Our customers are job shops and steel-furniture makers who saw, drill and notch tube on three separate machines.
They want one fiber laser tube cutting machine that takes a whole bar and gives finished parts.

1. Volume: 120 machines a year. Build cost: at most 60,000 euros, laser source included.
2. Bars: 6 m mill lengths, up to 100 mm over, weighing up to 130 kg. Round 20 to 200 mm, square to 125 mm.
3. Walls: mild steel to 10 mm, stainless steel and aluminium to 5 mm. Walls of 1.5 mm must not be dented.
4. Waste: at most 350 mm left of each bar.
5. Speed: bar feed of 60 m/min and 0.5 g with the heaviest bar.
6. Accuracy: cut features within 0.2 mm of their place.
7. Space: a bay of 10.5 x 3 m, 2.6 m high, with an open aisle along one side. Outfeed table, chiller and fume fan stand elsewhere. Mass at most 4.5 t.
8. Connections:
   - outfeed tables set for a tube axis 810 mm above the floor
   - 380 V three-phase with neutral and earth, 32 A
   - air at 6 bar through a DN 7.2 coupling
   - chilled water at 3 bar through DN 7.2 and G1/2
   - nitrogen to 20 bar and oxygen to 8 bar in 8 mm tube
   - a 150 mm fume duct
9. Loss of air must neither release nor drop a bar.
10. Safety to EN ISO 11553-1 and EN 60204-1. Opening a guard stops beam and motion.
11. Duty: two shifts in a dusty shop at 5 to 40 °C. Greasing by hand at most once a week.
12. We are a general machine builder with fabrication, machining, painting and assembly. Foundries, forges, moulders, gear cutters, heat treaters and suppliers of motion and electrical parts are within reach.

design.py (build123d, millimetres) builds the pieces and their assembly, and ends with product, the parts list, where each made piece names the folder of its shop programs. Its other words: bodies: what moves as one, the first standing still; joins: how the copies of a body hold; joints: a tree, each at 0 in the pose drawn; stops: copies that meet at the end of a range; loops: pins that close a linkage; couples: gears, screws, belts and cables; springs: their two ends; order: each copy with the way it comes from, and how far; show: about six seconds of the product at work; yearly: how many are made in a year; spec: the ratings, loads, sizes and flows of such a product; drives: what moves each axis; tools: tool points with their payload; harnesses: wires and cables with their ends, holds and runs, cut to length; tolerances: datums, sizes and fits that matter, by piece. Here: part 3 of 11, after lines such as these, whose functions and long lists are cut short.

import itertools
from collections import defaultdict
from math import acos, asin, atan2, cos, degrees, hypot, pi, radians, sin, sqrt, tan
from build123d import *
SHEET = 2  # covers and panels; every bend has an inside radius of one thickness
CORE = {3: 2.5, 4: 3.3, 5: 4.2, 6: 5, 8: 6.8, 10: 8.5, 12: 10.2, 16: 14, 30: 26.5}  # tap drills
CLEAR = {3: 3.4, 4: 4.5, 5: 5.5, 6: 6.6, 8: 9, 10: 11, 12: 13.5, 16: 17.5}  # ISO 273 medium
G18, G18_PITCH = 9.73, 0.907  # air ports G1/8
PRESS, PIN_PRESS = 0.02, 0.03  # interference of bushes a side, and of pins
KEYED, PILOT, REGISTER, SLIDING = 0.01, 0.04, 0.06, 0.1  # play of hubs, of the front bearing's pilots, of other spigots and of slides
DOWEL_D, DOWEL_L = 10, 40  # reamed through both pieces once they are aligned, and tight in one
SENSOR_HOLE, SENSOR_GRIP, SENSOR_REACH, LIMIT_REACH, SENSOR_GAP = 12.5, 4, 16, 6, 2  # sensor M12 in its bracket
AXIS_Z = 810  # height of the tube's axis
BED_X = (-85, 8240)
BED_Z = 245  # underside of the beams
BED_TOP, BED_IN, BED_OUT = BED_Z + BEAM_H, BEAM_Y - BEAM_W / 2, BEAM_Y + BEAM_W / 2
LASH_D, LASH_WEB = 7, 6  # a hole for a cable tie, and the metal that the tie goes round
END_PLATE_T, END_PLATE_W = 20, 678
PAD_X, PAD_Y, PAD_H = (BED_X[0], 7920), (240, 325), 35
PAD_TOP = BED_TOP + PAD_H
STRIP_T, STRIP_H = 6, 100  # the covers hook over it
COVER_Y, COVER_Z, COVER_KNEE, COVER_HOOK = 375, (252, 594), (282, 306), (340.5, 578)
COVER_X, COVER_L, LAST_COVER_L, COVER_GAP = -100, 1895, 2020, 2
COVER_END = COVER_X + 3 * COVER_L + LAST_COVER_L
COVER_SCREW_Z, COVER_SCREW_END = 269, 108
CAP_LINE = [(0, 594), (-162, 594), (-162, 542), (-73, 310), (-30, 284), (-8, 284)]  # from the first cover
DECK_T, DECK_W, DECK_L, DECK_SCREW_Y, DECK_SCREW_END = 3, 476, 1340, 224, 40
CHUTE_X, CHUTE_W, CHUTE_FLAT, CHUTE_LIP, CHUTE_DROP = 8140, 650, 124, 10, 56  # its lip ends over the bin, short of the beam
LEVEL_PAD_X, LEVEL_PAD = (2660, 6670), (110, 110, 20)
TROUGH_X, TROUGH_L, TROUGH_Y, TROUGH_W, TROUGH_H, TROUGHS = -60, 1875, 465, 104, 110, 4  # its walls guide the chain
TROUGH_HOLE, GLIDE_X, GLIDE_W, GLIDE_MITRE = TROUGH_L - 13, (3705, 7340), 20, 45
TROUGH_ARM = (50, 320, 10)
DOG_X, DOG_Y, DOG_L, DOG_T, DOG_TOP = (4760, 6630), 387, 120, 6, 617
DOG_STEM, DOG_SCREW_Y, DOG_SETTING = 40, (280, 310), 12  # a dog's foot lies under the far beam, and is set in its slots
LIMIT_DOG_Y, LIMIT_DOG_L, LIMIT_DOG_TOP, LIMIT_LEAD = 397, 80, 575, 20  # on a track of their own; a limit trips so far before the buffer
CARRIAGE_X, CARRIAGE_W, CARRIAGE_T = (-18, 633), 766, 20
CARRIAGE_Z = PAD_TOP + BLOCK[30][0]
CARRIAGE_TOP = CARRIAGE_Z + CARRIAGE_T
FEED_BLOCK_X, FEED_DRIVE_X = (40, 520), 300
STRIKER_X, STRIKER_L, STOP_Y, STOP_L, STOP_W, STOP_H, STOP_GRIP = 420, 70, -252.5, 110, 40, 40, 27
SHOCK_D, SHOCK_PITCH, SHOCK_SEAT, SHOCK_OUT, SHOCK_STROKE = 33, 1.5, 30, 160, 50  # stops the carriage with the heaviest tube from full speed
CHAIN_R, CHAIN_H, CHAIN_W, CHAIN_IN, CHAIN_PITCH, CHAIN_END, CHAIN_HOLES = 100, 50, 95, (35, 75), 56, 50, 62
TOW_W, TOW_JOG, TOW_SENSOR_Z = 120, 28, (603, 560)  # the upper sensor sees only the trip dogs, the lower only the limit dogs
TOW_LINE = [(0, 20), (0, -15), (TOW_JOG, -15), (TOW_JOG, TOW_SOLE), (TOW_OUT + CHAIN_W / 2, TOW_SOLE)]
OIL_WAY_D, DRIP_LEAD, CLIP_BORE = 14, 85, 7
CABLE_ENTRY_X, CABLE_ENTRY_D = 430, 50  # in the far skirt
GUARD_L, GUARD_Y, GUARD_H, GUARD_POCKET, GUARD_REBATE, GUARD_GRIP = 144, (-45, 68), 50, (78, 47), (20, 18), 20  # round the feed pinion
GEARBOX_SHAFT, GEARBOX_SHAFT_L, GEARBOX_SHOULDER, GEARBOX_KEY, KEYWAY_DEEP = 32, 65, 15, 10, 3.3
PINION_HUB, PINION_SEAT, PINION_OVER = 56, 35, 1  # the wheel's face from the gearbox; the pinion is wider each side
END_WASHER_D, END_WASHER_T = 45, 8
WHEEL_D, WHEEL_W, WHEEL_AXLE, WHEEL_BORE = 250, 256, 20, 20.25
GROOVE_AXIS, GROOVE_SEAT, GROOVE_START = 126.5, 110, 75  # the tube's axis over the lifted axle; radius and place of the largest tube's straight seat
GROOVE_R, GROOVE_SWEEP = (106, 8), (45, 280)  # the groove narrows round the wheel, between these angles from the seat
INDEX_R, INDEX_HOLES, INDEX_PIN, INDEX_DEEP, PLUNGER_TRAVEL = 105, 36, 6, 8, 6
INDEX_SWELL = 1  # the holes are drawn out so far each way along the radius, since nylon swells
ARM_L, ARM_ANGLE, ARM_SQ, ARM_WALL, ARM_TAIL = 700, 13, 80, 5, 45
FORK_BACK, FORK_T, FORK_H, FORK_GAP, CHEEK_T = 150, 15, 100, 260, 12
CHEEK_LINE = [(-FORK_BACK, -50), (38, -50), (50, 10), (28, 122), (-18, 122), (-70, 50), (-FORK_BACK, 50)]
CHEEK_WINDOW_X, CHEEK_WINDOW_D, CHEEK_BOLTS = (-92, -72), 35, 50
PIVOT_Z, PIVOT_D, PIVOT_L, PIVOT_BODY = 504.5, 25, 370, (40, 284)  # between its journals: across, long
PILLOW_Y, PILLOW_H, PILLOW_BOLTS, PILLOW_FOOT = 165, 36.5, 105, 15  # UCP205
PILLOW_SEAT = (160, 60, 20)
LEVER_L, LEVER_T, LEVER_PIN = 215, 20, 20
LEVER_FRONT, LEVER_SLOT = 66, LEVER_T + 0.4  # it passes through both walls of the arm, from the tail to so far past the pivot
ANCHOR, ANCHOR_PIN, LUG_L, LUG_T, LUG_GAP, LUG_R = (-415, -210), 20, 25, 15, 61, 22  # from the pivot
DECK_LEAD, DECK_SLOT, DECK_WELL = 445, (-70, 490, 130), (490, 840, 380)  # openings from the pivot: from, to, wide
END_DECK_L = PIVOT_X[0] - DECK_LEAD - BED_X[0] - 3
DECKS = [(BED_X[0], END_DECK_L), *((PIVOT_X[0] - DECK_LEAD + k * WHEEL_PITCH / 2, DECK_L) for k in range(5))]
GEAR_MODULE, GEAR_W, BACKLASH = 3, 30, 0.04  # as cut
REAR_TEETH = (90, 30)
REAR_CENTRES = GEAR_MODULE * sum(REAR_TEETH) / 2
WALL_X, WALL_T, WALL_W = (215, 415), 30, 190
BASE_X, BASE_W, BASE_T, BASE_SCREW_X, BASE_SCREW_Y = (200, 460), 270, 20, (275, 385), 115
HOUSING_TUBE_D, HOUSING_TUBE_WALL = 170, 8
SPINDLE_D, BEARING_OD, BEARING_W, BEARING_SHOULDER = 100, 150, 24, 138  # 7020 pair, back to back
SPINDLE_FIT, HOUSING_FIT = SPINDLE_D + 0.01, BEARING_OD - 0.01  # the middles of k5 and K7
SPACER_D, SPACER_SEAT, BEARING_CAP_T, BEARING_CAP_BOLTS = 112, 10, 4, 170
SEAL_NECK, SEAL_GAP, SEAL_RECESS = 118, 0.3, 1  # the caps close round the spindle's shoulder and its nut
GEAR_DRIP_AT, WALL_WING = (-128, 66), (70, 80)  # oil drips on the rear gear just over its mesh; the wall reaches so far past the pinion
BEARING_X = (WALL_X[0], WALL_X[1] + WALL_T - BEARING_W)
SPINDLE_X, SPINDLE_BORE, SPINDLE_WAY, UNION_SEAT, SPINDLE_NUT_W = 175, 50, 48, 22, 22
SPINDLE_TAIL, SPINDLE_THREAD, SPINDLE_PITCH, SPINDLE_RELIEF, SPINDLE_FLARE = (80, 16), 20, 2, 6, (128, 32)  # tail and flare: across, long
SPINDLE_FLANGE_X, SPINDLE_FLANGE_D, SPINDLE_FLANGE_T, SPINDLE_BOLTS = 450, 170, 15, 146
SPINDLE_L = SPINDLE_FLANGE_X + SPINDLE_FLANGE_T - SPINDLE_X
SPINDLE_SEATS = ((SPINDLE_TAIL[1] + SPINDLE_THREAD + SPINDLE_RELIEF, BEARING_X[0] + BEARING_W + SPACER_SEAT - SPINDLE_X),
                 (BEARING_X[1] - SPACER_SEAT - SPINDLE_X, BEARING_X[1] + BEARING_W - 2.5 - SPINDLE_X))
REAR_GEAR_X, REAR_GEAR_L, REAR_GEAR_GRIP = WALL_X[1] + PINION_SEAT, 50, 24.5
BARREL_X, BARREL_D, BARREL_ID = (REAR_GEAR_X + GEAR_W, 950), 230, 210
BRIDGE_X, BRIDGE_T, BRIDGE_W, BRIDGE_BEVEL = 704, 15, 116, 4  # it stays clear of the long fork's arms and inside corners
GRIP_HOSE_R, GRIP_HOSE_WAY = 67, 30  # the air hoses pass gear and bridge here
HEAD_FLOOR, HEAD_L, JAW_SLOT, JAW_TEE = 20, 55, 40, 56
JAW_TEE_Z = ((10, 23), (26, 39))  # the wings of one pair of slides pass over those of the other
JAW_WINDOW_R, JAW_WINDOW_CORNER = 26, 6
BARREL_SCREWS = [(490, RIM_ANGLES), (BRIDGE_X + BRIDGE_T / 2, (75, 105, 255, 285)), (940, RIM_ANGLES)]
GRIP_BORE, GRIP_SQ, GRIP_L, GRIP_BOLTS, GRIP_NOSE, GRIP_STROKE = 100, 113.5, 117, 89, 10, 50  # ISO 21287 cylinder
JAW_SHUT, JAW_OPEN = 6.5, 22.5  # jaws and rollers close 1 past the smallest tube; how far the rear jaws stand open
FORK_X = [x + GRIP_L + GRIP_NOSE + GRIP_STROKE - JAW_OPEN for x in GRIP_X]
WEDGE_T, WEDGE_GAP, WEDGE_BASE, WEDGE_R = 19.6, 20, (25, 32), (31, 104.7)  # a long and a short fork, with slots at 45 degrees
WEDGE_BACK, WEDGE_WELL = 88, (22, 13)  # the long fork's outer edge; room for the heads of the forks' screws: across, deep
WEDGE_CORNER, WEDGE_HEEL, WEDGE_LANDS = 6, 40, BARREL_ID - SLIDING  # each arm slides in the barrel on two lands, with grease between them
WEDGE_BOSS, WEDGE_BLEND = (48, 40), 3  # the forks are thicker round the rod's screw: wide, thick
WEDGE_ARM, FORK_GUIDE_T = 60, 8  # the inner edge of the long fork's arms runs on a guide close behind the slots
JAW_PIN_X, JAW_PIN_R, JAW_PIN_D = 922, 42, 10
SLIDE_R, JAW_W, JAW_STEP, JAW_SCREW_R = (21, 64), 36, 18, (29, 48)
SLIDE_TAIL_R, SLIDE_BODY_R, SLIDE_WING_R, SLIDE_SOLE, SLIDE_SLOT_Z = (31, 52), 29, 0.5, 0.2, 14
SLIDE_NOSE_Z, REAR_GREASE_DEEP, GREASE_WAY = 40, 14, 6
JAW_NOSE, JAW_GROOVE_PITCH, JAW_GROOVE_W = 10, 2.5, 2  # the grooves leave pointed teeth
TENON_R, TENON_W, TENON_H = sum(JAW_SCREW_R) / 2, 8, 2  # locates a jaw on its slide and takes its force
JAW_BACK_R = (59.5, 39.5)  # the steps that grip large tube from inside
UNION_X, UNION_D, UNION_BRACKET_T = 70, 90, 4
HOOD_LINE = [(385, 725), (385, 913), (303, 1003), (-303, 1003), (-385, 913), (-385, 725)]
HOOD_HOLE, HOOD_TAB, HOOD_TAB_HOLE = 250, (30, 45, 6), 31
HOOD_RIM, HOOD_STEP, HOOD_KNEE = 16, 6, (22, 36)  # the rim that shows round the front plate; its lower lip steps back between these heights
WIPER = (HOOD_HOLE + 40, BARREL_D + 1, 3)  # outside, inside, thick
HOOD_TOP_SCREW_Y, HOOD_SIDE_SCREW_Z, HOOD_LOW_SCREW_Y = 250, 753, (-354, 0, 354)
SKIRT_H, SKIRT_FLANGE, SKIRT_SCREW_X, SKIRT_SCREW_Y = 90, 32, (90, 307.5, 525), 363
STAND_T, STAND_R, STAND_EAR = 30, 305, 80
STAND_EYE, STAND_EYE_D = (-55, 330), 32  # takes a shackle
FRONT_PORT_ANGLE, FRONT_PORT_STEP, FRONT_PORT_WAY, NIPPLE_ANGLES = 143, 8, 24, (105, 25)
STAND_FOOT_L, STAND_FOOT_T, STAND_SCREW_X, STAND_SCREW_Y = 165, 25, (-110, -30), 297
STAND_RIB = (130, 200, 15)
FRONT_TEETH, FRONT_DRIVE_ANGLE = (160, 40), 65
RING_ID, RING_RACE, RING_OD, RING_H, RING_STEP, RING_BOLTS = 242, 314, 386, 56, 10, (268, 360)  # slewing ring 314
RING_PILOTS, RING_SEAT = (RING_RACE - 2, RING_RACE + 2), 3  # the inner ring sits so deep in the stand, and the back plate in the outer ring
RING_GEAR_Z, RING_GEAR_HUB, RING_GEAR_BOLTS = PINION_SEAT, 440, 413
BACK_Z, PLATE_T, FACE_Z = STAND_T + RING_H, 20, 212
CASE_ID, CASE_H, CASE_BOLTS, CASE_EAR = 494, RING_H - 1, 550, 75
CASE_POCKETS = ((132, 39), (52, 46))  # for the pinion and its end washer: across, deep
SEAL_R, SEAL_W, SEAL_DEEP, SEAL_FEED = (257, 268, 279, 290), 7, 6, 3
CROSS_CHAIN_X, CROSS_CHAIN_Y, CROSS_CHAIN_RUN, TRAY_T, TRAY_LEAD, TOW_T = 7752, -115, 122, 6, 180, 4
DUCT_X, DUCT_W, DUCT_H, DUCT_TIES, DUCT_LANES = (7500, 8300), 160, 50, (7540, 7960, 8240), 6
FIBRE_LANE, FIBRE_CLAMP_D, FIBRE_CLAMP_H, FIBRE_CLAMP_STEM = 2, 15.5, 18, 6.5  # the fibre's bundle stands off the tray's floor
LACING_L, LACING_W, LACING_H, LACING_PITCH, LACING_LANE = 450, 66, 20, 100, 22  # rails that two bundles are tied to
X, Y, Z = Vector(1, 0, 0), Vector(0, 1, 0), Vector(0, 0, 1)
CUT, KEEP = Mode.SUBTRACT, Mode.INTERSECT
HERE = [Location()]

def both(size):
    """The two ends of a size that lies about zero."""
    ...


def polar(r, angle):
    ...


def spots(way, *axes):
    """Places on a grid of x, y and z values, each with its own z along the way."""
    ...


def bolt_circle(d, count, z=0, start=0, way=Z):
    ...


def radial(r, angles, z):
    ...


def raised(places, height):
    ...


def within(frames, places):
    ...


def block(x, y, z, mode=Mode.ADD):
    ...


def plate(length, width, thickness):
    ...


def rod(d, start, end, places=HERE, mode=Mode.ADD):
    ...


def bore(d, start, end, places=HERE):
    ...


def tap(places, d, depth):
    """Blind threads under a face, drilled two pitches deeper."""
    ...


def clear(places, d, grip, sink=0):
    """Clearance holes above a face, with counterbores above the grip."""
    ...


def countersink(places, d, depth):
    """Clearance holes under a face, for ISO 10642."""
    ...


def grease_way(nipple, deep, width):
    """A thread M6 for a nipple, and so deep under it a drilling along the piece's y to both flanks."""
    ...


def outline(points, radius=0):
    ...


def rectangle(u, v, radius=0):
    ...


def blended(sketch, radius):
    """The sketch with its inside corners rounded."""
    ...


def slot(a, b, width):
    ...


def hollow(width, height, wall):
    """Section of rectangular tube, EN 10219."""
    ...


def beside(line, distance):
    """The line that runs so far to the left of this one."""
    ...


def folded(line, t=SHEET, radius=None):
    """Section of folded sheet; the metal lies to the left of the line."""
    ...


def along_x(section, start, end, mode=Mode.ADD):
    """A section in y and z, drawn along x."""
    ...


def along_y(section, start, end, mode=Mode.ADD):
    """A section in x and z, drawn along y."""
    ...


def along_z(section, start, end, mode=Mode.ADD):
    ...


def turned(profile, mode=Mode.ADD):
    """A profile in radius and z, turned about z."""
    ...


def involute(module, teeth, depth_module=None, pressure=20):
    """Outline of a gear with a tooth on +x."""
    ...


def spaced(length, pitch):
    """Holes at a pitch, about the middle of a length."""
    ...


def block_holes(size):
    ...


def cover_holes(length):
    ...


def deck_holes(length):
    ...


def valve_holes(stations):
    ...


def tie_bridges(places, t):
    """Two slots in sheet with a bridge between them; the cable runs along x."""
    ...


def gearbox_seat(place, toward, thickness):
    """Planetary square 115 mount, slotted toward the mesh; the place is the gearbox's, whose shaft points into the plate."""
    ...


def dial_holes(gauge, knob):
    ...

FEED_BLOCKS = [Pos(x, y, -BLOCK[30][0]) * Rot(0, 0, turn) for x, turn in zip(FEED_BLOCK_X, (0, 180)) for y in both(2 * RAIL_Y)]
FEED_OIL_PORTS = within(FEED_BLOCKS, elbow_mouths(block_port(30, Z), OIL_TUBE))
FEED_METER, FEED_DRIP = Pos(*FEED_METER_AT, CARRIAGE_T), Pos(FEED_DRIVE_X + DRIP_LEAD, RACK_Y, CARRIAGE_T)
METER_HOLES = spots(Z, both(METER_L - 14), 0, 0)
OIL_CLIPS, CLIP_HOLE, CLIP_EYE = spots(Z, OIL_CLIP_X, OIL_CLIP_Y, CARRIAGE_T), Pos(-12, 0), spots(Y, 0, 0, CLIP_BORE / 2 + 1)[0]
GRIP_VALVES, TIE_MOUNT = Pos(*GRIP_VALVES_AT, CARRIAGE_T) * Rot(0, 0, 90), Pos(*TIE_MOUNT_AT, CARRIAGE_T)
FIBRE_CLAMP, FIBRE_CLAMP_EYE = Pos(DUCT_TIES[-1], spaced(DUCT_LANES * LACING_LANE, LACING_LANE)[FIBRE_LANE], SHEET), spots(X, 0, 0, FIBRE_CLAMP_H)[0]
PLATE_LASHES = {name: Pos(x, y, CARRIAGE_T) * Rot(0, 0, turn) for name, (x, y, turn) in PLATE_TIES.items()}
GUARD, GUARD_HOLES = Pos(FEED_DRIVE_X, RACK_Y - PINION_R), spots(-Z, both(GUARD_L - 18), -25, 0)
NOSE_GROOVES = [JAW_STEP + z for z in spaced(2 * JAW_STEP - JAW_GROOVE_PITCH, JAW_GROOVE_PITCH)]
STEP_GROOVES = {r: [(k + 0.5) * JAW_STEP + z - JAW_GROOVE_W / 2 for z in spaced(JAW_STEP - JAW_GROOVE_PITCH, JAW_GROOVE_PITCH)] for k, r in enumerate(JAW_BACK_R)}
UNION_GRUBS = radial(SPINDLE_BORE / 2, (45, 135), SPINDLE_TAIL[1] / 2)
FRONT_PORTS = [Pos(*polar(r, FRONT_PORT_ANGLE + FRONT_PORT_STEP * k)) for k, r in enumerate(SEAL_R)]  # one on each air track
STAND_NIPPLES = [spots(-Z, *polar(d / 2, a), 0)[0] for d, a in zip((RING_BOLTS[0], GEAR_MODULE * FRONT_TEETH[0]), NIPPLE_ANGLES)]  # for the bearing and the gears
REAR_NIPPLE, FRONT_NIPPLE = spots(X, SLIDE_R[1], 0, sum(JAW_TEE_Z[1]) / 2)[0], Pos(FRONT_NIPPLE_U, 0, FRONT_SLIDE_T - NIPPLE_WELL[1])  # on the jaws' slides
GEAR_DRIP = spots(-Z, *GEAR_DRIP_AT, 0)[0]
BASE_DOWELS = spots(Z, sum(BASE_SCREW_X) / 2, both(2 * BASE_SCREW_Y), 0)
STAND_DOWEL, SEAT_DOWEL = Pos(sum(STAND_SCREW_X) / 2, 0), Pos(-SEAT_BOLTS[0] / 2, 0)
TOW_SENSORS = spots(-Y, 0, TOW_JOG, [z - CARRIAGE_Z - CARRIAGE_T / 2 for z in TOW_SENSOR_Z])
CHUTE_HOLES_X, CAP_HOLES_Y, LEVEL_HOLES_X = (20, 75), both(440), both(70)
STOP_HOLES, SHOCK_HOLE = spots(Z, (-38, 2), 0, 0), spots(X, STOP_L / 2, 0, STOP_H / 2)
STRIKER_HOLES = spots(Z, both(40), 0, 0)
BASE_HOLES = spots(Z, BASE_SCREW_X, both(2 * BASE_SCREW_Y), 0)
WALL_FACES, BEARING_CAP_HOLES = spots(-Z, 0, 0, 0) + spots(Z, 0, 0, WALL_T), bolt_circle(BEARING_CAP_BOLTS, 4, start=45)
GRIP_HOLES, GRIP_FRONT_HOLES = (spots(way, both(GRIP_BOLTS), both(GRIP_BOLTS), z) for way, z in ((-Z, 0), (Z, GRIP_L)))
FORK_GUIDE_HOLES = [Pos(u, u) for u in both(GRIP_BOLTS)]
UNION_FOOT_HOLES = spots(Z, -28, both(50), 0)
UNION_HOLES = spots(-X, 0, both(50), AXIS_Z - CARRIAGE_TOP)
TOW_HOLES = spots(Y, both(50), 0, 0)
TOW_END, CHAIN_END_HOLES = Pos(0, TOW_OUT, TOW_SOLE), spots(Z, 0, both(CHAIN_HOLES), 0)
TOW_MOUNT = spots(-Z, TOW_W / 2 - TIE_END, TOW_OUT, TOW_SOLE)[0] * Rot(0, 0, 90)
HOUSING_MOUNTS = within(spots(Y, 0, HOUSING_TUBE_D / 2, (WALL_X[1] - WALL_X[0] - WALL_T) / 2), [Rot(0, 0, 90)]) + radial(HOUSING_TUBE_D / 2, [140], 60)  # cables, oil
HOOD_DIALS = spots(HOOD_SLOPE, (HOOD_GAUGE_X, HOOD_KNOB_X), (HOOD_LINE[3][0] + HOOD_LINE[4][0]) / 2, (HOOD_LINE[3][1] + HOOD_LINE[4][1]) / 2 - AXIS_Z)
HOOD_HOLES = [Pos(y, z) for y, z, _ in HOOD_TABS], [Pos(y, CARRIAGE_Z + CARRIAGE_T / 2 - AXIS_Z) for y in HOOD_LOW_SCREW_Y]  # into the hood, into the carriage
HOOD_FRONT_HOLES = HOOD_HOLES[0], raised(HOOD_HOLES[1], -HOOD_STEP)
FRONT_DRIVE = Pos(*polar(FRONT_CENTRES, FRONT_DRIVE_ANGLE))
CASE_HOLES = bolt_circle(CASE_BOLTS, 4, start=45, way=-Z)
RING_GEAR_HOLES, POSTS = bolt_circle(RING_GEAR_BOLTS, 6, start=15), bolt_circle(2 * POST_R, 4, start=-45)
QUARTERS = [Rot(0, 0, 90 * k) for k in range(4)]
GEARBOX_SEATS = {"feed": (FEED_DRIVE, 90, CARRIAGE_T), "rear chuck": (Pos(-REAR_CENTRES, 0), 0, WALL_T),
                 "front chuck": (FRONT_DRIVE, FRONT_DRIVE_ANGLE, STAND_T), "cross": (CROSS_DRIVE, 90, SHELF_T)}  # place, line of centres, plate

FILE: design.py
def make_cover_strip():
    with BuildPart() as strip:
        block((BED_X[0], COVER_END), both(STRIP_T), (-STRIP_H, 0))
    return strip.part


def side_cover(length):
    lip, (low, top) = BED_OUT + SHEET, COVER_Z
    line = [(lip, low), (lip, COVER_KNEE[0]), (COVER_Y, COVER_KNEE[1]), (COVER_Y, top), (COVER_HOOK[0], top), COVER_HOOK]
    with BuildPart() as cover:
        along_x(folded([(y - BED_OUT, z - COVER_SCREW_Z) for y, z in line]), *both(length - COVER_GAP))
        bore(7.5, 0, SHEET, spots(Y, cover_holes(length), 0, 0))
    return cover.part


def make_side_cover():
    return side_cover(COVER_L)


def make_long_side_cover():
    return side_cover(LAST_COVER_L)


def make_end_cap():
    line, tongue = [(x, z - COVER_Z[1]) for x, z in CAP_LINE], BED_X[0] - COVER_X
    with BuildPart() as cap:
        along_y(folded(line), *both(2 * (COVER_Y - SHEET)))
        block((0, tongue), both(2 * PAD_Y[1]), (-SHEET, 0))
        clear(spots(Z, tongue - END_PLATE_T / 2, CAP_HOLES_Y, -SHEET), 6, SHEET)
    return cap.part


def make_end_cap_cheek():
    with BuildPart() as cheek:
        along_y(outline([(x, z - COVER_Z[1]) for x, z in [*CAP_LINE[:-1], (0, CAP_LINE[-1][1])]]), *both(SHEET))
    return cheek.part


def deck(length):
    with BuildPart() as sheet:
        block((0, length), both(DECK_W), (0, DECK_T))
        clear(spots(Z, deck_holes(length), both(2 * DECK_SCREW_Y), 0), 6, DECK_T)
    return sheet.part


def make_end_deck():
    return deck(END_DECK_L)


def make_plain_deck():
    with BuildPart() as sheet:
        add(deck(DECK_L))
        clear(spots(Z, [LEVEL_PAD_X[0] - DECKS[2][0] + x for x in LEVEL_HOLES_X], DECK_SCREW_Y, 0), 6, DECK_T)
    return sheet.part


def make_support_deck():
    half = [(DECK_LEAD + x, wide / 2) for *ends, wide in (DECK_SLOT, DECK_WELL) for x in ends]
    with BuildPart() as sheet:
        add(deck(DECK_L))
        along_z(outline(half + [(x, -y) for x, y in half[::-1]], 8), 0, DECK_T, CUT)
        clear(spots(Z, [LEVEL_PAD_X[1] - DECKS[5][0] + x for x in LEVEL_HOLES_X], DECK_SCREW_Y, 0), 6, DECK_T)
    return sheet.part


def make_level_pad():
    """Ground face for the level when the bed is set up."""
    length, width, height = LEVEL_PAD
    with BuildPart() as pad:
        block(both(length), (12 - width, 12), (0, height))
        clear(spots(Z, LEVEL_HOLES_X, 0, 0), 6, height - 7, 7)
    return pad.part


def make_slag_chute():
    with BuildPart() as chute:
        along_y(folded([(0, 0), (CHUTE_FLAT, 0), (CHUTE_FLAT + CHUTE_LIP, -CHUTE_DROP)]), *both(CHUTE_W))
        clear(spots(Z, CHUTE_HOLES_X, both(2 * DECK_SCREW_Y), 0), 6, SHEET)
    return chute.part


def make_trough_arm():
    width, length, t = TROUGH_ARM
    with BuildPart() as arm:
        block(both(width), (TROUGH_W / 2 - length, TROUGH_W / 2), (-t, 0))
        bore(6, -t, 0, spots(Z, TROUGH_HOLE - TROUGH_L, both(CHAIN_HOLES), 0))
    return arm.part


def make_chain_trough():
    left, right = both(TROUGH_W)
    with BuildPart() as trough:
        along_x(folded([(left, TROUGH_H), (left, 0), (right, 0), (right, TROUGH_H)]), 0, TROUGH_L)
        clear(spots(Z, TROUGH_HOLE, both(CHAIN_HOLES), 0), 6, SHEET)
    return trough.part


def make_chain_glide():
    """One lies under each row of side links, and carries the chain's upper run beyond its fixed end."""
    length, ramp, (low, high) = GLIDE_X[1] - GLIDE_X[0], CHAIN_H * tan(radians(GLIDE_MITRE)), both(CHAIN_H)
    with BuildPart() as glide:
        along_y(hollow(GLIDE_W, CHAIN_H, SHEET), 0, length)
        along_x(outline([(0, low), (ramp, high), (0, high)]), *both(GLIDE_W), CUT)
    return glide.part


def make_cable_tray():
    """Leads on from the trough, behind the portal, toward the cabinet."""
    left, right = both(DUCT_W)
    with BuildPart() as tray:
        along_x(folded([(left, DUCT_H), (left, 0), (right, 0), (right, DUCT_H)]), *DUCT_X)
        tie_bridges(spots(Z, DUCT_TIES, spaced(DUCT_LANES * LACING_LANE, LACING_LANE), SHEET), SHEET)
        bore(FIBRE_CLAMP_STEM, -SHEET, 0, [FIBRE_CLAMP])
    return tray.part


def dog_stem(track, top, width):
    """Rises from under the far beam to its sensor's track; z = 0 on the beam."""
    along_x(folded([(track, top - BED_Z), (track, 0), (DOG_SCREW_Y[0] - 15, 0)], DOG_T), *both(width))
    for y in DOG_SCREW_Y:
        along_z(slot(*((x, y) for x in both(DOG_SETTING)), CLEAR[8]), -DOG_T, 0, CUT)


def make_trip_dog():
    """A check mark: the controller compares the feed's encoder with its place. Past the second, the feed is held to 100 mm/s."""
    height, half = DOG_TOP - BED_Z, DOG_L / 2
    line = [(-half, height - 60), (half, height - 60), (half, height - 24), (half - 28, height), (0, height), (-half, height - 26)]
    with BuildPart() as dog:
        dog_stem(DOG_Y, DOG_TOP - 40, DOG_STEM)
        along_y(Pos(half - DOG_STEM / 2, 0) * outline(line, 4), DOG_Y, DOG_Y + DOG_T)
    return dog.part


def make_limit_dog():
    """Marks an end of the feed."""
    with BuildPart() as dog:
        dog_stem(LIMIT_DOG_Y, LIMIT_DOG_TOP, LIMIT_DOG_L)
    return dog.part


def make_stop_block():
    with BuildPart() as stop:
        plate(STOP_L, STOP_W, STOP_H)
        clear(STOP_HOLES, 12, STOP_GRIP, STOP_H - STOP_GRIP)
        bore(SHOCK_D, -SHOCK_SEAT, 0, SHOCK_HOLE)
        bore(SHOCK_D - SHOCK_PITCH, -SHOCK_SEAT - 3 * SHOCK_PITCH, 0, SHOCK_HOLE)
    return stop.part


# ---------------------------------------------------------------- Tube supports
def make_pillow_seat():
    with BuildPart() as seat:
        plate(*PILLOW_SEAT)
        bore(12, 0, PILLOW_SEAT[2], spots(Z, both(PILLOW_BOLTS), 0, 0))
    return seat.part


def make_anchor_lug():
    with BuildPart() as lug:
        block((-LUG_L, 0), both(2 * LUG_R), both(LUG_T))
        rod(2 * LUG_R, *both(LUG_T))
        bore(ANCHOR_PIN, *both(LUG_T))
    return lug.part

def make_support_arm():
    with BuildPart() as arm:
        along_x(hollow(ARM_SQ, ARM_SQ, ARM_WALL), -ARM_TAIL, ARM_L - FORK_BACK - FORK_T)
        bore(PIVOT_BODY[0], *both(ARM_SQ), spots(Y, 0, 0, 0))
        along_z(slot((-ARM_TAIL, 0), (LEVER_FRONT, 0), LEVER_SLOT), *both(ARM_SQ), CUT)
    return arm.part


def make_pivot_shaft():
    with BuildPart() as shaft:
        rod(PIVOT_D, *both(PIVOT_L))
        chamfer(shaft.edges().filter_by(GeomType.CIRCLE), 1)
        rod(PIVOT_BODY[0], *both(PIVOT_BODY[1]))
    return shaft.part


def make_support_lever():
    """Goes round the pivot shaft and is welded into the arm's bottom and top walls, which take its moment in shear."""
    root, top = LEVER_L - ARM_SQ / 2 - ARM_WALL, LEVER_L + ARM_SQ / 2 + ARM_WALL
    with BuildPart() as lever:
        along_y(outline([(-LUG_R, 0), (LUG_R, 0), (LEVER_FRONT, root), (LEVER_FRONT, top), (-ARM_TAIL, top), (-ARM_TAIL, root)]), *both(LEVER_T))
        rod(2 * LUG_R, *both(LEVER_T), spots(Y, 0, 0, 0))
        bore(LEVER_PIN, *both(LEVER_T), spots(Y, 0, 0, 0))
        bore(PIVOT_BODY[0] + 0.4, *both(LEVER_T), spots(Y, 0, 0, LEVER_L))
    return lever.part


def make_fork_plate():
    with BuildPart() as fork:
        block((-FORK_T, 0), both(FORK_GAP + 2 * CHEEK_T), both(FORK_H))
    return fork.part


def make_fork_cheek():
    with BuildPart() as cheek:
        along_y(outline(CHEEK_LINE), *both(CHEEK_T))
        bore(CLEAR[10], *both(CHEEK_T), spots(Y, 0, 0, 0))
        bore(12, *both(CHEEK_T), spots(Y, 0, 0, INDEX_R))  # M12 x 1.5 for the index plunger
        bore(CLEAR[6], *both(CHEEK_T), within(spots(Y, 0, 0, 0), bolt_circle(CHEEK_BOLTS, 4, start=45)))
        along_y(slot(*((x, 0) for x in CHEEK_WINDOW_X), CHEEK_WINDOW_D), *both(CHEEK_T), CUT)
    return cheek.part


def make_support_wheel():
    """Tube of 220 lies in a straight seat; from there a half-round groove runs round the rim and narrows to tube of 15."""
    sections, (wide, narrow), (first, last) = 12, GROOVE_R, GROOVE_SWEEP
    section = Pos(GROOVE_AXIS, 0, 0) * Rot(90, 0, 0)
    with BuildPart() as wheel:
        rod(WHEEL_D, *both(WHEEL_W))
        rod(2 * WHEEL_AXLE, *both(FORK_GAP - 1))
        for k in range(sections + 1):
            with BuildSketch(Plane(Rot(0, 0, GROOVE_START + first + (last - first) * k / sections) * section)):
                Circle(wide + (narrow - wide) * k / sections)
        loft(mode=CUT)
        bore(2 * GROOVE_SEAT, *both(WHEEL_D + 2), [Rot(0, 0, GROOVE_START) * section])
        Torus(GROOVE_AXIS, narrow - 0.5, rotation=(0, 0, GROOVE_START), mode=CUT)
        bore(WHEEL_BORE, *both(FORK_GAP))
        with BuildSketch(Plane.XY.offset(WHEEL_W / 2)), PolarLocations(INDEX_R, INDEX_HOLES):
            SlotCenterToCenter(2 * INDEX_SWELL, INDEX_PIN + 0.2)
        extrude(amount=-INDEX_DEEP, mode=CUT)
    return wheel.part


def make_wheel_axle():
    with BuildPart() as axle:
        rod(WHEEL_AXLE, *both(FORK_GAP))
        chamfer(axle.edges().filter_by(GeomType.CIRCLE), 0.5)
        tap(spots(Z, 0, 0, FORK_GAP / 2) + spots(-Z, 0, 0, -FORK_GAP / 2), 10, 18)
    return axle.part


# ---------------------------------------------------------------- Carriage and hood
def make_carriage_plate():
    ends = (CARRIAGE_X[0], CARRIAGE_X[1] - HOOD_STEP)
    with BuildPart() as carriage:
        block(ends, both(CARRIAGE_W), (0, CARRIAGE_T))
        gearbox_seat(*GEARBOX_SEATS["feed"])
        clear(within(FEED_BLOCKS, block_holes(30)), 8, CARRIAGE_T - 9, 9)
        clear(within([Pos(STRIKER_X, STOP_Y)], STRIKER_HOLES), 12, CARRIAGE_T)
        bore(12, 0, CARRIAGE_T, BASE_HOLES)
        tap(spots(Z, SKIRT_SCREW_X, both(2 * SKIRT_SCREW_Y), CARRIAGE_T) + within([Pos(UNION_X, 0, CARRIAGE_T)], UNION_FOOT_HOLES), 6, 12)
        for way, x in zip((-X, X), ends):
            tap(spots(way, x, HOOD_LOW_SCREW_Y, CARRIAGE_T / 2), 6, 12)
        tap(within([Pos(FEED_DRIVE_X, CARRIAGE_W / 2, CARRIAGE_T / 2)], TOW_HOLES), 6, 14)
        bore(DOWEL_D - PIN_PRESS, 0, CARRIAGE_T, BASE_DOWELS)
        bore(12, 0, CARRIAGE_T, spots(Z, (ends[0] + 25, ends[1] - 25), 0, 0))  # for eye bolts
        bore(OIL_WAY_D, -CARRIAGE_T, 2 * CARRIAGE_T, FEED_OIL_PORTS)
        bore(8, -CARRIAGE_T, 0, [FEED_DRIP])
        tap([TIE_MOUNT, *within([GUARD], GUARD_HOLES)], 6, 12)
        bore(LASH_D, -CARRIAGE_T, 0, within(PLATE_LASHES.values(), spots(Z, 0, both(LASH_D + LASH_WEB), 0)))
        tap(within([GRIP_VALVES], valve_holes(2)) + within([FEED_METER], METER_HOLES) + within(OIL_CLIPS, [CLIP_HOLE]), 5, 12)
    return carriage.part


def make_pinion_guard():
    """Hangs under the carriage round the feed pinion; the rack runs through its rebate."""
    (pocket, deep), (side, roof) = GUARD_POCKET, GUARD_REBATE
    with BuildPart() as guard:
        block(both(GUARD_L), GUARD_Y, (-GUARD_H, 0))
        bore(pocket, -deep, 0)
        block(both(GUARD_L), (side, GUARD_Y[1]), (-GUARD_H, -roof), CUT)
        clear(GUARD_HOLES, 6, GUARD_GRIP, GUARD_H - GUARD_GRIP)
    return guard.part


def make_striker():
    with BuildPart() as striker:
        block(both(STRIKER_L), both(STOP_W), (-STOP_H, 0))
        tap(STRIKER_HOLES, 12, 24)
    return striker.part


def make_chain_tow():
    """Reaches over the dogs to the moving end of the feed chain, and carries their two sensors."""
    with BuildPart() as tow:
        along_x(folded(TOW_LINE, TOW_T), *both(TOW_W))
        clear(TOW_HOLES + within([TOW_END], CHAIN_END_HOLES), 6, TOW_T)
        bore(SENSOR_HOLE, -TOW_T, 0, TOW_SENSORS)
        bore(6, -TOW_T, 0, [TOW_MOUNT])
    return tow.part


def make_hood():
    with BuildPart() as hood:
        along_x(folded([(y, z - AXIS_Z) for y, z in HOOD_LINE]), *CARRIAGE_X)
        dial_holes(*HOOD_DIALS)
    return hood.part


def hood_end(low):
    """The hood's outline about the axis, drawn down to this height."""
    half = HOOD_LINE[0][0]
    return [(y, z - AXIS_Z) for y, z in ((half, low), *HOOD_LINE[1:-1], (-half, low))]


def make_hood_back():
    with BuildPart() as back:
        along_z(outline(hood_end(CARRIAGE_Z), 2 * SHEET), 0, SHEET)
        clear(sum(HOOD_HOLES, []), 6, SHEET)
    return back.part


def make_hood_rim():
    """Lines the hood's front edge, and reaches down inside the skirts."""
    (_, width, t), line, low = HOOD_TAB, hood_end(CARRIAGE_TOP + 2 * SHEET), CARRIAGE_Z - AXIS_Z
    half = HOOD_LINE[0][0]
    with BuildPart() as rim:
        along_z(outline(beside(line, SHEET) + beside(line, SHEET + width)[::-1], SHEET), -t, 0)
        with Locations(*[(y, 0) for y in both(2 * half)]):
            block(both(5 * SHEET), (low, CARRIAGE_TOP + SKIRT_H + 1 - AXIS_Z), (-t, 0), CUT)
        block(both(2 * (half - HOOD_RIM + 1)), (low, low + HOOD_KNEE[1] + SHEET), (-t, 0), CUT)
        bore(6, -t, 0, HOOD_HOLES[0])
    return rim.part


def make_hood_front():
    low = CARRIAGE_Z - AXIS_Z
    line = [(low, -HOOD_STEP), (low + HOOD_KNEE[0], -HOOD_STEP), (low + HOOD_KNEE[1], 0), (HOOD_LINE[2][1] - AXIS_Z, 0)]
    with BuildPart() as front:
        along_x(folded(line), *both(CARRIAGE_W))
        along_z(outline(beside(hood_end(CARRIAGE_Z), HOOD_RIM), 2 * SHEET), -HOOD_STEP, SHEET, KEEP)
        clear(sum(HOOD_FRONT_HOLES, []), 6, SHEET)
        bore(HOOD_HOLE, 0, SHEET)
    return front.part


def make_barrel_wiper():
    """Closes the hood's hole round the barrel against sparks and dust."""
    return ring(*WIPER)


def make_hood_tab():
    width, length, t = HOOD_TAB
    with BuildPart() as tab:
        block(both(width), (HOOD_TAB_HOLE - length, HOOD_TAB_HOLE), (0, t))
        bore(6, 0, t)
    return tab.part


def make_hood_skirt():
    wall, middle = CARRIAGE_W / 2 - SKIRT_SCREW_Y, sum(CARRIAGE_X) / 2
    with BuildPart() as skirt:
        along_x(folded([(wall - SKIRT_FLANGE, 0), (wall - 0.5, 0), (wall - 0.5, SKIRT_H)]), *both(CARRIAGE_X[1] - CARRIAGE_X[0] - 1))
        with Locations(*[(x - middle, 0) for x in CARRIAGE_X]):
            block(both(2 * HOOD_STEP + 1), (wall - SKIRT_FLANGE, wall - HOOD_RIM + 2 * SHEET), (0, SHEET), CUT)  # for the front plate's lip
        clear(spots(Z, [x - middle for x in SKIRT_SCREW_X], 0, 0), 6, SHEET)
    return skirt.part


def make_far_hood_skirt():
    with BuildPart() as skirt:
        add(make_hood_skirt())
        bore(CABLE_ENTRY_D, 0, SKIRT_FLANGE, spots(Y, CABLE_ENTRY_X - sum(CARRIAGE_X) / 2, 0, SKIRT_H / 2))
    return skirt.part


def make_union_bracket():
    with BuildPart() as bracket:
        along_y(folded([(-45, 0), (0, 0), (0, AXIS_Z - CARRIAGE_TOP + 20)], UNION_BRACKET_T), *both(80))
        clear(UNION_FOOT_HOLES + UNION_HOLES, 6, UNION_BRACKET_T)
    return bracket.part


# ---------------------------------------------------------------- Rear chuck; z is the tube's axis
def make_housing_base():
    with BuildPart() as base:
        block((0, BASE_X[1] - BASE_X[0]), both(BASE_W), (0, BASE_T))
        clear(within([Pos(-BASE_X[0], 0)], BASE_HOLES), 12, BASE_T)
        bore(DOWEL_D, 0, BASE_T, within([Pos(-BASE_X[0], 0)], BASE_DOWELS))
    return base.part


def housing_wall():
    with BuildSketch() as sketch:
        Circle(WALL_W / 2)
        Rectangle(WALL_W, AXIS_Z - CARRIAGE_TOP - BASE_T, align=(Align.CENTER, Align.MAX))
    return sketch.sketch


def make_housing_rear_wall():
    """The housing is welded and stress-relieved first; then both bearing seats are bored in line, in one set-up."""
    with BuildPart() as wall:
        along_z(housing_wall(), 0, WALL_T)
        bore(BEARING_SHOULDER, 0, WALL_T)
        bore(HOUSING_FIT, 0, BEARING_W)
        tap(within(WALL_FACES[:1], BEARING_CAP_HOLES), 5, 14)
    return wall.part


def make_housing_front_wall():
    wing, rise = WALL_WING
    with BuildPart() as wall:
        along_z(blended(housing_wall() + rectangle((-REAR_CENTRES - wing, 0), (-wing, rise), 15), 15), 0, WALL_T)
        bore(BEARING_SHOULDER, 0, WALL_T)
        bore(HOUSING_FIT, WALL_T - BEARING_W, WALL_T)
        tap(within(WALL_FACES[1:], BEARING_CAP_HOLES), 5, 14)
        gearbox_seat(*GEARBOX_SEATS["rear chuck"])
        bore(8, -WALL_T, 0, [GEAR_DRIP])
    return wall.part


def make_housing_tube():
    length = WALL_X[1] - WALL_X[0] - WALL_T
    with BuildPart() as tube:
        rod(HOUSING_TUBE_D, 0, length)
        bore(HOUSING_TUBE_D - 2 * HOUSING_TUBE_WALL, 0, length)
        bore(6, -HOUSING_TUBE_WALL - 1, 0, HOUSING_MOUNTS)
    return tube.part


def make_bearing_cap():
    """Clamps a sealed spindle bearing's outer ring against its shoulder; its narrow gap keeps dust off the seal."""
    with BuildPart() as cap:
        rod(WALL_W, 0, BEARING_CAP_T)
        bore(SEAL_NECK + 2 * SEAL_GAP, 0, BEARING_CAP_T)
        bore(BEARING_SHOULDER, 0, SEAL_RECESS)
        countersink(raised(BEARING_CAP_HOLES, BEARING_CAP_T), 5, BEARING_CAP_T)
    return cap.part


def make_spindle_spacer():
    """The nut clamps it between both inner rings; its ground length sets their preload."""
    return ring(SPACER_D, SPINDLE_D + SLIDING, BEARING_X[1] - BEARING_X[0] - BEARING_W)


def spindle_line():
    """From the tail: thread M100 x 2 and its relief, two seats for 7020, shoulder and flange."""
    r, fit, rim, (tail_d, tail) = SPINDLE_D / 2, SPINDLE_FIT / 2, (SPINDLE_FLANGE_D - REGISTER) / 2, SPINDLE_TAIL
    (rear, rear_end), (front, front_end) = SPINDLE_SEATS
    thread, shoulder, flange = tail + SPINDLE_THREAD, WALL_X[1] + WALL_T - SPINDLE_X, SPINDLE_FLANGE_X - SPINDLE_X
    return [(tail_d / 2 - 1, 0), (tail_d / 2, 1), (tail_d / 2, tail), (r - 1.5, tail), (r, tail + 1.5), (r, thread), (r - 1.5, thread), (r - 1.5, rear), (fit, rear),
            (fit, rear_end), (r - 0.5, rear_end + 2), (r - 0.5, front - 2), (fit, front), (fit, front_end), (r - 0.5, front_end), (r - 0.5, shoulder),
            (SEAL_NECK / 2, shoulder), (SEAL_NECK / 2, flange), (rim, flange), (rim, SPINDLE_L - 1), (rim - 1, SPINDLE_L)]


def make_spindle():
    """The rotary union plugs into its tail; the four air hoses leave by the flare."""
    r, way, (flare_d, flare) = SPINDLE_BORE / 2, SPINDLE_WAY / 2, SPINDLE_FLARE
    with BuildPart() as spindle:
        turned([*spindle_line(), (flare_d / 2, SPINDLE_L), (way, SPINDLE_L - flare), (way, UNION_SEAT), (r, UNION_SEAT), (r, 1), (r + 1, 0)])
        clear(bolt_circle(SPINDLE_BOLTS, 6, SPINDLE_L, way=-Z), 8, SPINDLE_FLANGE_T - 8.5, 8.5)
        bore(6, -1, SPINDLE_TAIL[0] / 2 - r, UNION_GRUBS)
    return spindle.part


def make_rear_gear():
    recess, (x, angles) = SPINDLE_FLANGE_X + SPINDLE_FLANGE_T - REAR_GEAR_X, BARREL_SCREWS[0]
    with BuildPart() as gear:
        along_z(involute(GEAR_MODULE, REAR_TEETH[0]), 0, GEAR_W)
        rod(BARREL_ID - REGISTER, GEAR_W, REAR_GEAR_L)
        chamfer(gear.edges().sort_by(Axis.Z)[-1], 1)
        bore(SPINDLE_FLANGE_D, 0, recess)
        along_z(slot((0, -GRIP_HOSE_R), (0, GRIP_HOSE_R), GRIP_HOSE_WAY), 0, REAR_GEAR_L, CUT)  # way for the air hoses
        tap(bolt_circle(SPINDLE_BOLTS, 6, recess, way=-Z), 8, 16)
        clear(raised(GRIP_HOLES, -REAR_GEAR_L), 10, REAR_GEAR_GRIP, REAR_GEAR_L - recess - REAR_GEAR_GRIP)
        tap(radial(BARREL_ID / 2, angles, x - REAR_GEAR_X), 6, 13)
    return gear.part


def keyed_bore(start, end):
    """Keyed hub 32 H7, DIN 6885; it is pushed on by hand, which spares the gearbox's bearings."""
    bore(GEARBOX_SHAFT, start, end)
    block(both(GEARBOX_KEY), (0, GEARBOX_SHAFT / 2 + KEYWAY_DEEP), (start, end), CUT)


def chuck_pinion(teeth):
    """Its hub stands on the shoulder of the gearbox's shaft."""
    back, front = GEARBOX_SHOULDER - PINION_SEAT, GEAR_W + PINION_OVER
    with BuildPart() as pinion:
        along_z(involute(GEAR_MODULE, teeth), -PINION_OVER, front)
        rod(PINION_HUB, back, 0)
        keyed_bore(back, front)
    return pinion.part


def make_end_washer():
    """Draws a pinion against its shoulder."""
    with BuildPart() as washer:
        rod(END_WASHER_D, 0, END_WASHER_T)
        chamfer(washer.edges().sort_by(Axis.Z)[-1], 1)
        countersink([Pos(0, 0, END_WASHER_T)], 12, END_WASHER_T)
    return washer.part


def make_rear_pinion():
    return chuck_pinion(REAR_TEETH[1])


def make_chuck_barrel():
    length = BARREL_X[1] - BARREL_X[0]
    with BuildPart() as barrel:
        rod(BARREL_D, 0, length)
        bore(BARREL_ID, 0, length)
        chamfer(barrel.edges().filter_by(GeomType.CIRCLE).sort_by(SortBy.RADIUS)[:2], 1)
        for x, angles in BARREL_SCREWS:
            countersink(radial(BARREL_D / 2, angles, x - BARREL_X[0]), 6, 12)
    return barrel.part


def make_cylinder_bridge():
    half = [(BRIDGE_W / 2 - BRIDGE_BEVEL, 0), (BRIDGE_W / 2, BRIDGE_BEVEL), (BRIDGE_W / 2, BRIDGE_T)]
    with BuildPart() as bridge:
        rod(BARREL_ID - REGISTER, 0, BRIDGE_T)
        chamfer(bridge.edges().sort_by(Axis.Z)[0], 1)
        along_y(outline(half + [(-x, z) for x, z in half[::-1]]), *both(BARREL_D), KEEP)
        clear(raised(GRIP_HOLES, -BRIDGE_T), 10, BRIDGE_T)
        bore(GRIP_HOSE_WAY, 0, BRIDGE_T, [Pos(0, GRIP_HOSE_R)])
        bore(WEDGE_WELL[0], 0, BRIDGE_T)
        tap(radial(BARREL_ID / 2, BARREL_SCREWS[1][1], BRIDGE_T / 2), 6, 13)
    return bridge.part


def make_fork_guide():
    """Centred in the barrel, it keeps the long fork's arms apart when the jaws grip from inside."""
    # Self-lubricating bronze with graphite plugs
    with BuildPart() as guide:
        rod(BARREL_ID - REGISTER, 0, FORK_GUIDE_T)
        chamfer(guide.edges().sort_by(Axis.Z)[0], 1)
        block(both(2 * WEDGE_ARM - SLIDING), both(BARREL_D), (0, FORK_GUIDE_T), KEEP)
        bore(WEDGE_WELL[0], 0, FORK_GUIDE_T)
        clear(FORK_GUIDE_HOLES, 10, FORK_GUIDE_T)
    return guide.part


def wedge_fork(shut, outside, inside):
    """Pushed forward, its two slots draw a pair of jaws together; the barrel keeps its arms from spreading. shut: height of the jaws' pins when they are shut."""
    far, tip, base = WEDGE_R[1], shut + GRIP_STROKE + 12, inside[-1][1]
    half = [*outside, (far, tip), (far - 19, tip), *inside]
    with BuildPart() as fork:
        along_y(outline(half + [(-r, z) for r, z in half[::-1]], WEDGE_CORNER), *both(WEDGE_T))
        with BuildSketch(mode=Mode.PRIVATE) as boss:
            Rectangle(*WEDGE_BOSS)
            Rectangle(WEDGE_BOSS[0] + 2 * WEDGE_BLEND + 1, WEDGE_T)
        along_z(blended(boss.sketch, WEDGE_BLEND), 0, base)
        rod(WEDGE_LANDS, 0, tip, mode=KEEP)
        for side in (-1, 1):
            ends = [(side * (JAW_PIN_R + s), shut + s) for s in (-0.5, GRIP_STROKE + 0.5)]
            along_y(slot(*ends, JAW_PIN_D + 0.1), *both(WEDGE_T), CUT)
        clear(HERE, 12, base)
    return fork.part


def make_long_wedge_fork():
    (near, far), shut = WEDGE_R, JAW_PIN_X - FORK_X[0] - JAW_OPEN
    neck = shut - 8
    outside = [(WEDGE_BACK, 0), (WEDGE_BACK, neck), (far, neck + 30)]
    return wedge_fork(shut, outside, [(near, shut + 7), (near, neck), (WEDGE_ARM, neck - 16), (WEDGE_ARM, WEDGE_BASE[0])])


def make_short_wedge_fork():
    near, far = WEDGE_R
    return wedge_fork(JAW_PIN_X - FORK_X[1] - JAW_OPEN, [(far - WEDGE_HEEL, 0), (far, WEDGE_HEEL)], [(near, WEDGE_BASE[1])])


def make_chuck_head():
    x, angles = BARREL_SCREWS[2]
    with BuildPart() as head:
        rod(BARREL_D, 0, HEAD_L)
        chamfer(head.edges().sort_by(Axis.Z)[-1], 1.5)
        rod(BARREL_ID - REGISTER, -HEAD_FLOOR, 0)
        chamfer(head.edges().sort_by(Axis.Z)[0], 1)
        for turn, tee in zip(QUARTERS, JAW_TEE_Z):
            with Locations(turn):
                block(both(BARREL_D + 2), both(JAW_SLOT), (0, HEAD_L), CUT)
                block(both(BARREL_D + 2), both(JAW_TEE), tee, CUT)
        for turn in QUARTERS:  # the slides' tails and the forks pass the floor
            along_z(turn * rectangle((JAW_WINDOW_R, BARREL_D), both(JAW_W + 1), JAW_WINDOW_CORNER), -HEAD_FLOOR, 0, CUT)
        bore(WEDGE_WELL[0], -HEAD_FLOOR, WEDGE_WELL[1] - HEAD_FLOOR)
        tap(radial(BARREL_ID / 2, angles, x - BARREL_X[1]), 6, 13)
    return head.part


def rear_slide(tee):
    """Drawn shut: x is the radius. Its forked tail takes the wedge; its wings reach in to the axis, so that it doesn't cock."""
    pin, face = JAW_PIN_X - BARREL_X[1], HEAD_L + 1
    with BuildPart() as slide:
        block((SLIDE_BODY_R, SLIDE_R[1]), both(JAW_SLOT - SLIDING), (SLIDE_SOLE, face))
        block(SLIDE_R, both(JAW_SLOT - SLIDING), (SLIDE_NOSE_Z, face))
        block((SLIDE_WING_R, SLIDE_R[1]), both(JAW_TEE - 1), (tee[0] + SLIDING / 2, tee[1] - SLIDING / 2))
        block([TENON_R + r for r in both(TENON_W - SLIDING)], both(JAW_SLOT - SLIDING), (face, face + TENON_H))
        block(SLIDE_TAIL_R, both(JAW_W), (pin - JAW_PIN_D, SLIDE_SOLE))
        if tee == JAW_TEE_Z[1]:
            block(SLIDE_R, both(JAW_SLOT - SLIDING), (sum(tee) / 2, face))
        along_x(slot((0, 2 * pin), (0, SLIDE_SLOT_Z), WEDGE_GAP), 0, SLIDE_R[1], CUT)
        bore(JAW_PIN_D - PIN_PRESS, *both(JAW_W), spots(Y, JAW_PIN_R, 0, pin))
        tap(spots(Z, JAW_SCREW_R, 0, face), 6, 11)
        grease_way(REAR_NIPPLE, REAR_GREASE_DEEP, JAW_TEE)
    return slide.part


def make_low_rear_slide():
    return rear_slide(JAW_TEE_Z[0])


def make_high_rear_slide():
    return rear_slide(JAW_TEE_Z[1])


def make_rear_jaw():
    """The nose grips tube of 15 to 110 outside; the two steps grip bores of 80 to 217."""
    half = [(JAW_SHUT, JAW_NOSE / 2), (JAW_SHUT + (JAW_W - JAW_NOSE) / 2, JAW_W / 2), (SLIDE_R[1], JAW_W / 2)]
    with BuildPart() as jaw:
        for k, r in enumerate(JAW_BACK_R):
            rod(2 * r, k * JAW_STEP, (k + 1) * JAW_STEP)
        along_z(outline(half + [(x, -y) for x, y in half[::-1]]), 0, 2 * JAW_STEP, KEEP)
        for z in NOSE_GROOVES:
            along_y(outline([(JAW_SHUT + JAW_GROOVE_W / 2, z), *((JAW_SHUT, z + v) for v in both(JAW_GROOVE_W))]), *both(JAW_W), CUT)
        for r, floors in STEP_GROOVES.items():
            for z in floors:
                turned([(r - JAW_GROOVE_W, z), (r + SLIDING, z), (r + SLIDING, z + JAW_GROOVE_W + SLIDING)], CUT)
        block([TENON_R + r for r in both(TENON_W)], both(JAW_W), (0, TENON_H + 0.5), CUT)
        clear(spots(Z, JAW_SCREW_R, 0, 0), 6, 11, 2 * JAW_STEP - 11)
    return jaw.part

# ---------------------------------------------------------------- Front chuck; z is the tube's axis
def make_chuck_stand():
    low = PAD_TOP + STAND_FOOT_T - AXIS_Z
    tangent = degrees(atan2(low, PAD_Y[1]) + acos(STAND_R / hypot(PAD_Y[1], low)))
    with BuildPart() as stand:
        with BuildSketch(mode=Mode.PRIVATE) as shape:
            Circle(STAND_R)
            add(outline([(-PAD_Y[1], low), (PAD_Y[1], low), polar(STAND_R, tangent), polar(STAND_R, 180 - tangent)]))
            with Locations(FRONT_DRIVE):
                Circle(STAND_EAR)
            with Locations(STAND_EYE):
                Circle(STAND_EYE_D + 8)
        along_z(blended(shape.sketch, 15), 0, STAND_T)
        bore(RING_ID, 0, STAND_T)
        bore(RING_PILOTS[0] + PILOT, STAND_T - RING_SEAT, STAND_T)
        bore(STAND_EYE_D, 0, STAND_T, [Pos(STAND_EYE)])
        gearbox_seat(*GEARBOX_SEATS["front chuck"])
        clear(bolt_circle(RING_BOLTS[0], 12), 10, STAND_T)
        clear(raised(CASE_HOLES, -STAND_T), 8, STAND_T)
        bore(FRONT_PORT_WAY, 0, STAND_T, FRONT_PORTS)
        bore(6, -8, 0, STAND_NIPPLES)
        bore(CORE[6], -STAND_T, 0, STAND_NIPPLES)
    return stand.part


def make_stand_foot():
    with BuildPart() as foot:
        block((STAND_T - STAND_FOOT_L, STAND_T), [y - STAND_SCREW_Y for y in PAD_Y], (0, STAND_FOOT_T))
        clear(spots(Z, STAND_SCREW_X, 0, 0), 16, STAND_FOOT_T)
        bore(DOWEL_D - PIN_PRESS, 0, STAND_FOOT_T, [STAND_DOWEL])
    return foot.part


def make_near_stand_foot():
    with BuildPart() as foot:
        add(make_stand_foot())
        mirror(about=Plane.XZ, mode=Mode.REPLACE)
    return foot.part


def make_stand_rib():
    length, height, t = STAND_RIB
    with BuildPart() as rib:
        along_y(outline([(0, 0), (0, height), (-t, height), (-length, t), (-length, 0)]), *both(t))
    return rib.part


def make_gear_case():
    """Closes the gears in, and carries the four face seals that feed air to the chuck."""
    with BuildPart() as case:
        with BuildSketch(mode=Mode.PRIVATE) as shape:
            Circle(STAND_R)
            with Locations(FRONT_DRIVE):
                Circle(CASE_EAR)
        along_z(blended(shape.sketch, 20), 0, CASE_H)
        bore(CASE_ID, 0, CASE_H)
        for d, deep in CASE_POCKETS:
            bore(d, 0, deep, [FRONT_DRIVE])
        for r in SEAL_R:
            revolve(Plane.XZ * rectangle((r - SEAL_W / 2, r + SEAL_W / 2), (CASE_H - SEAL_DEEP, CASE_H)), Axis.Z, mode=CUT)
        bore(5, 0, CASE_H, FRONT_PORTS)
        bore(8.8, 0, 12, FRONT_PORTS)
        bore(G18, 0, 9, FRONT_PORTS)  # G1/8 port
        tap(CASE_HOLES, 8, 18)
    return case.part


def make_ring_gear():
    height = BACK_Z - RING_GEAR_Z
    with BuildPart() as gear:
        along_z(involute(GEAR_MODULE, FRONT_TEETH[0]), 0, GEAR_W)
        rod(RING_GEAR_HUB, GEAR_W, height)
        bore(RING_OD + SLIDING, 0, height)
        tap(raised(RING_GEAR_HOLES, height), 8, 16)
    return gear.part


def make_front_pinion():
    return chuck_pinion(FRONT_TEETH[1])
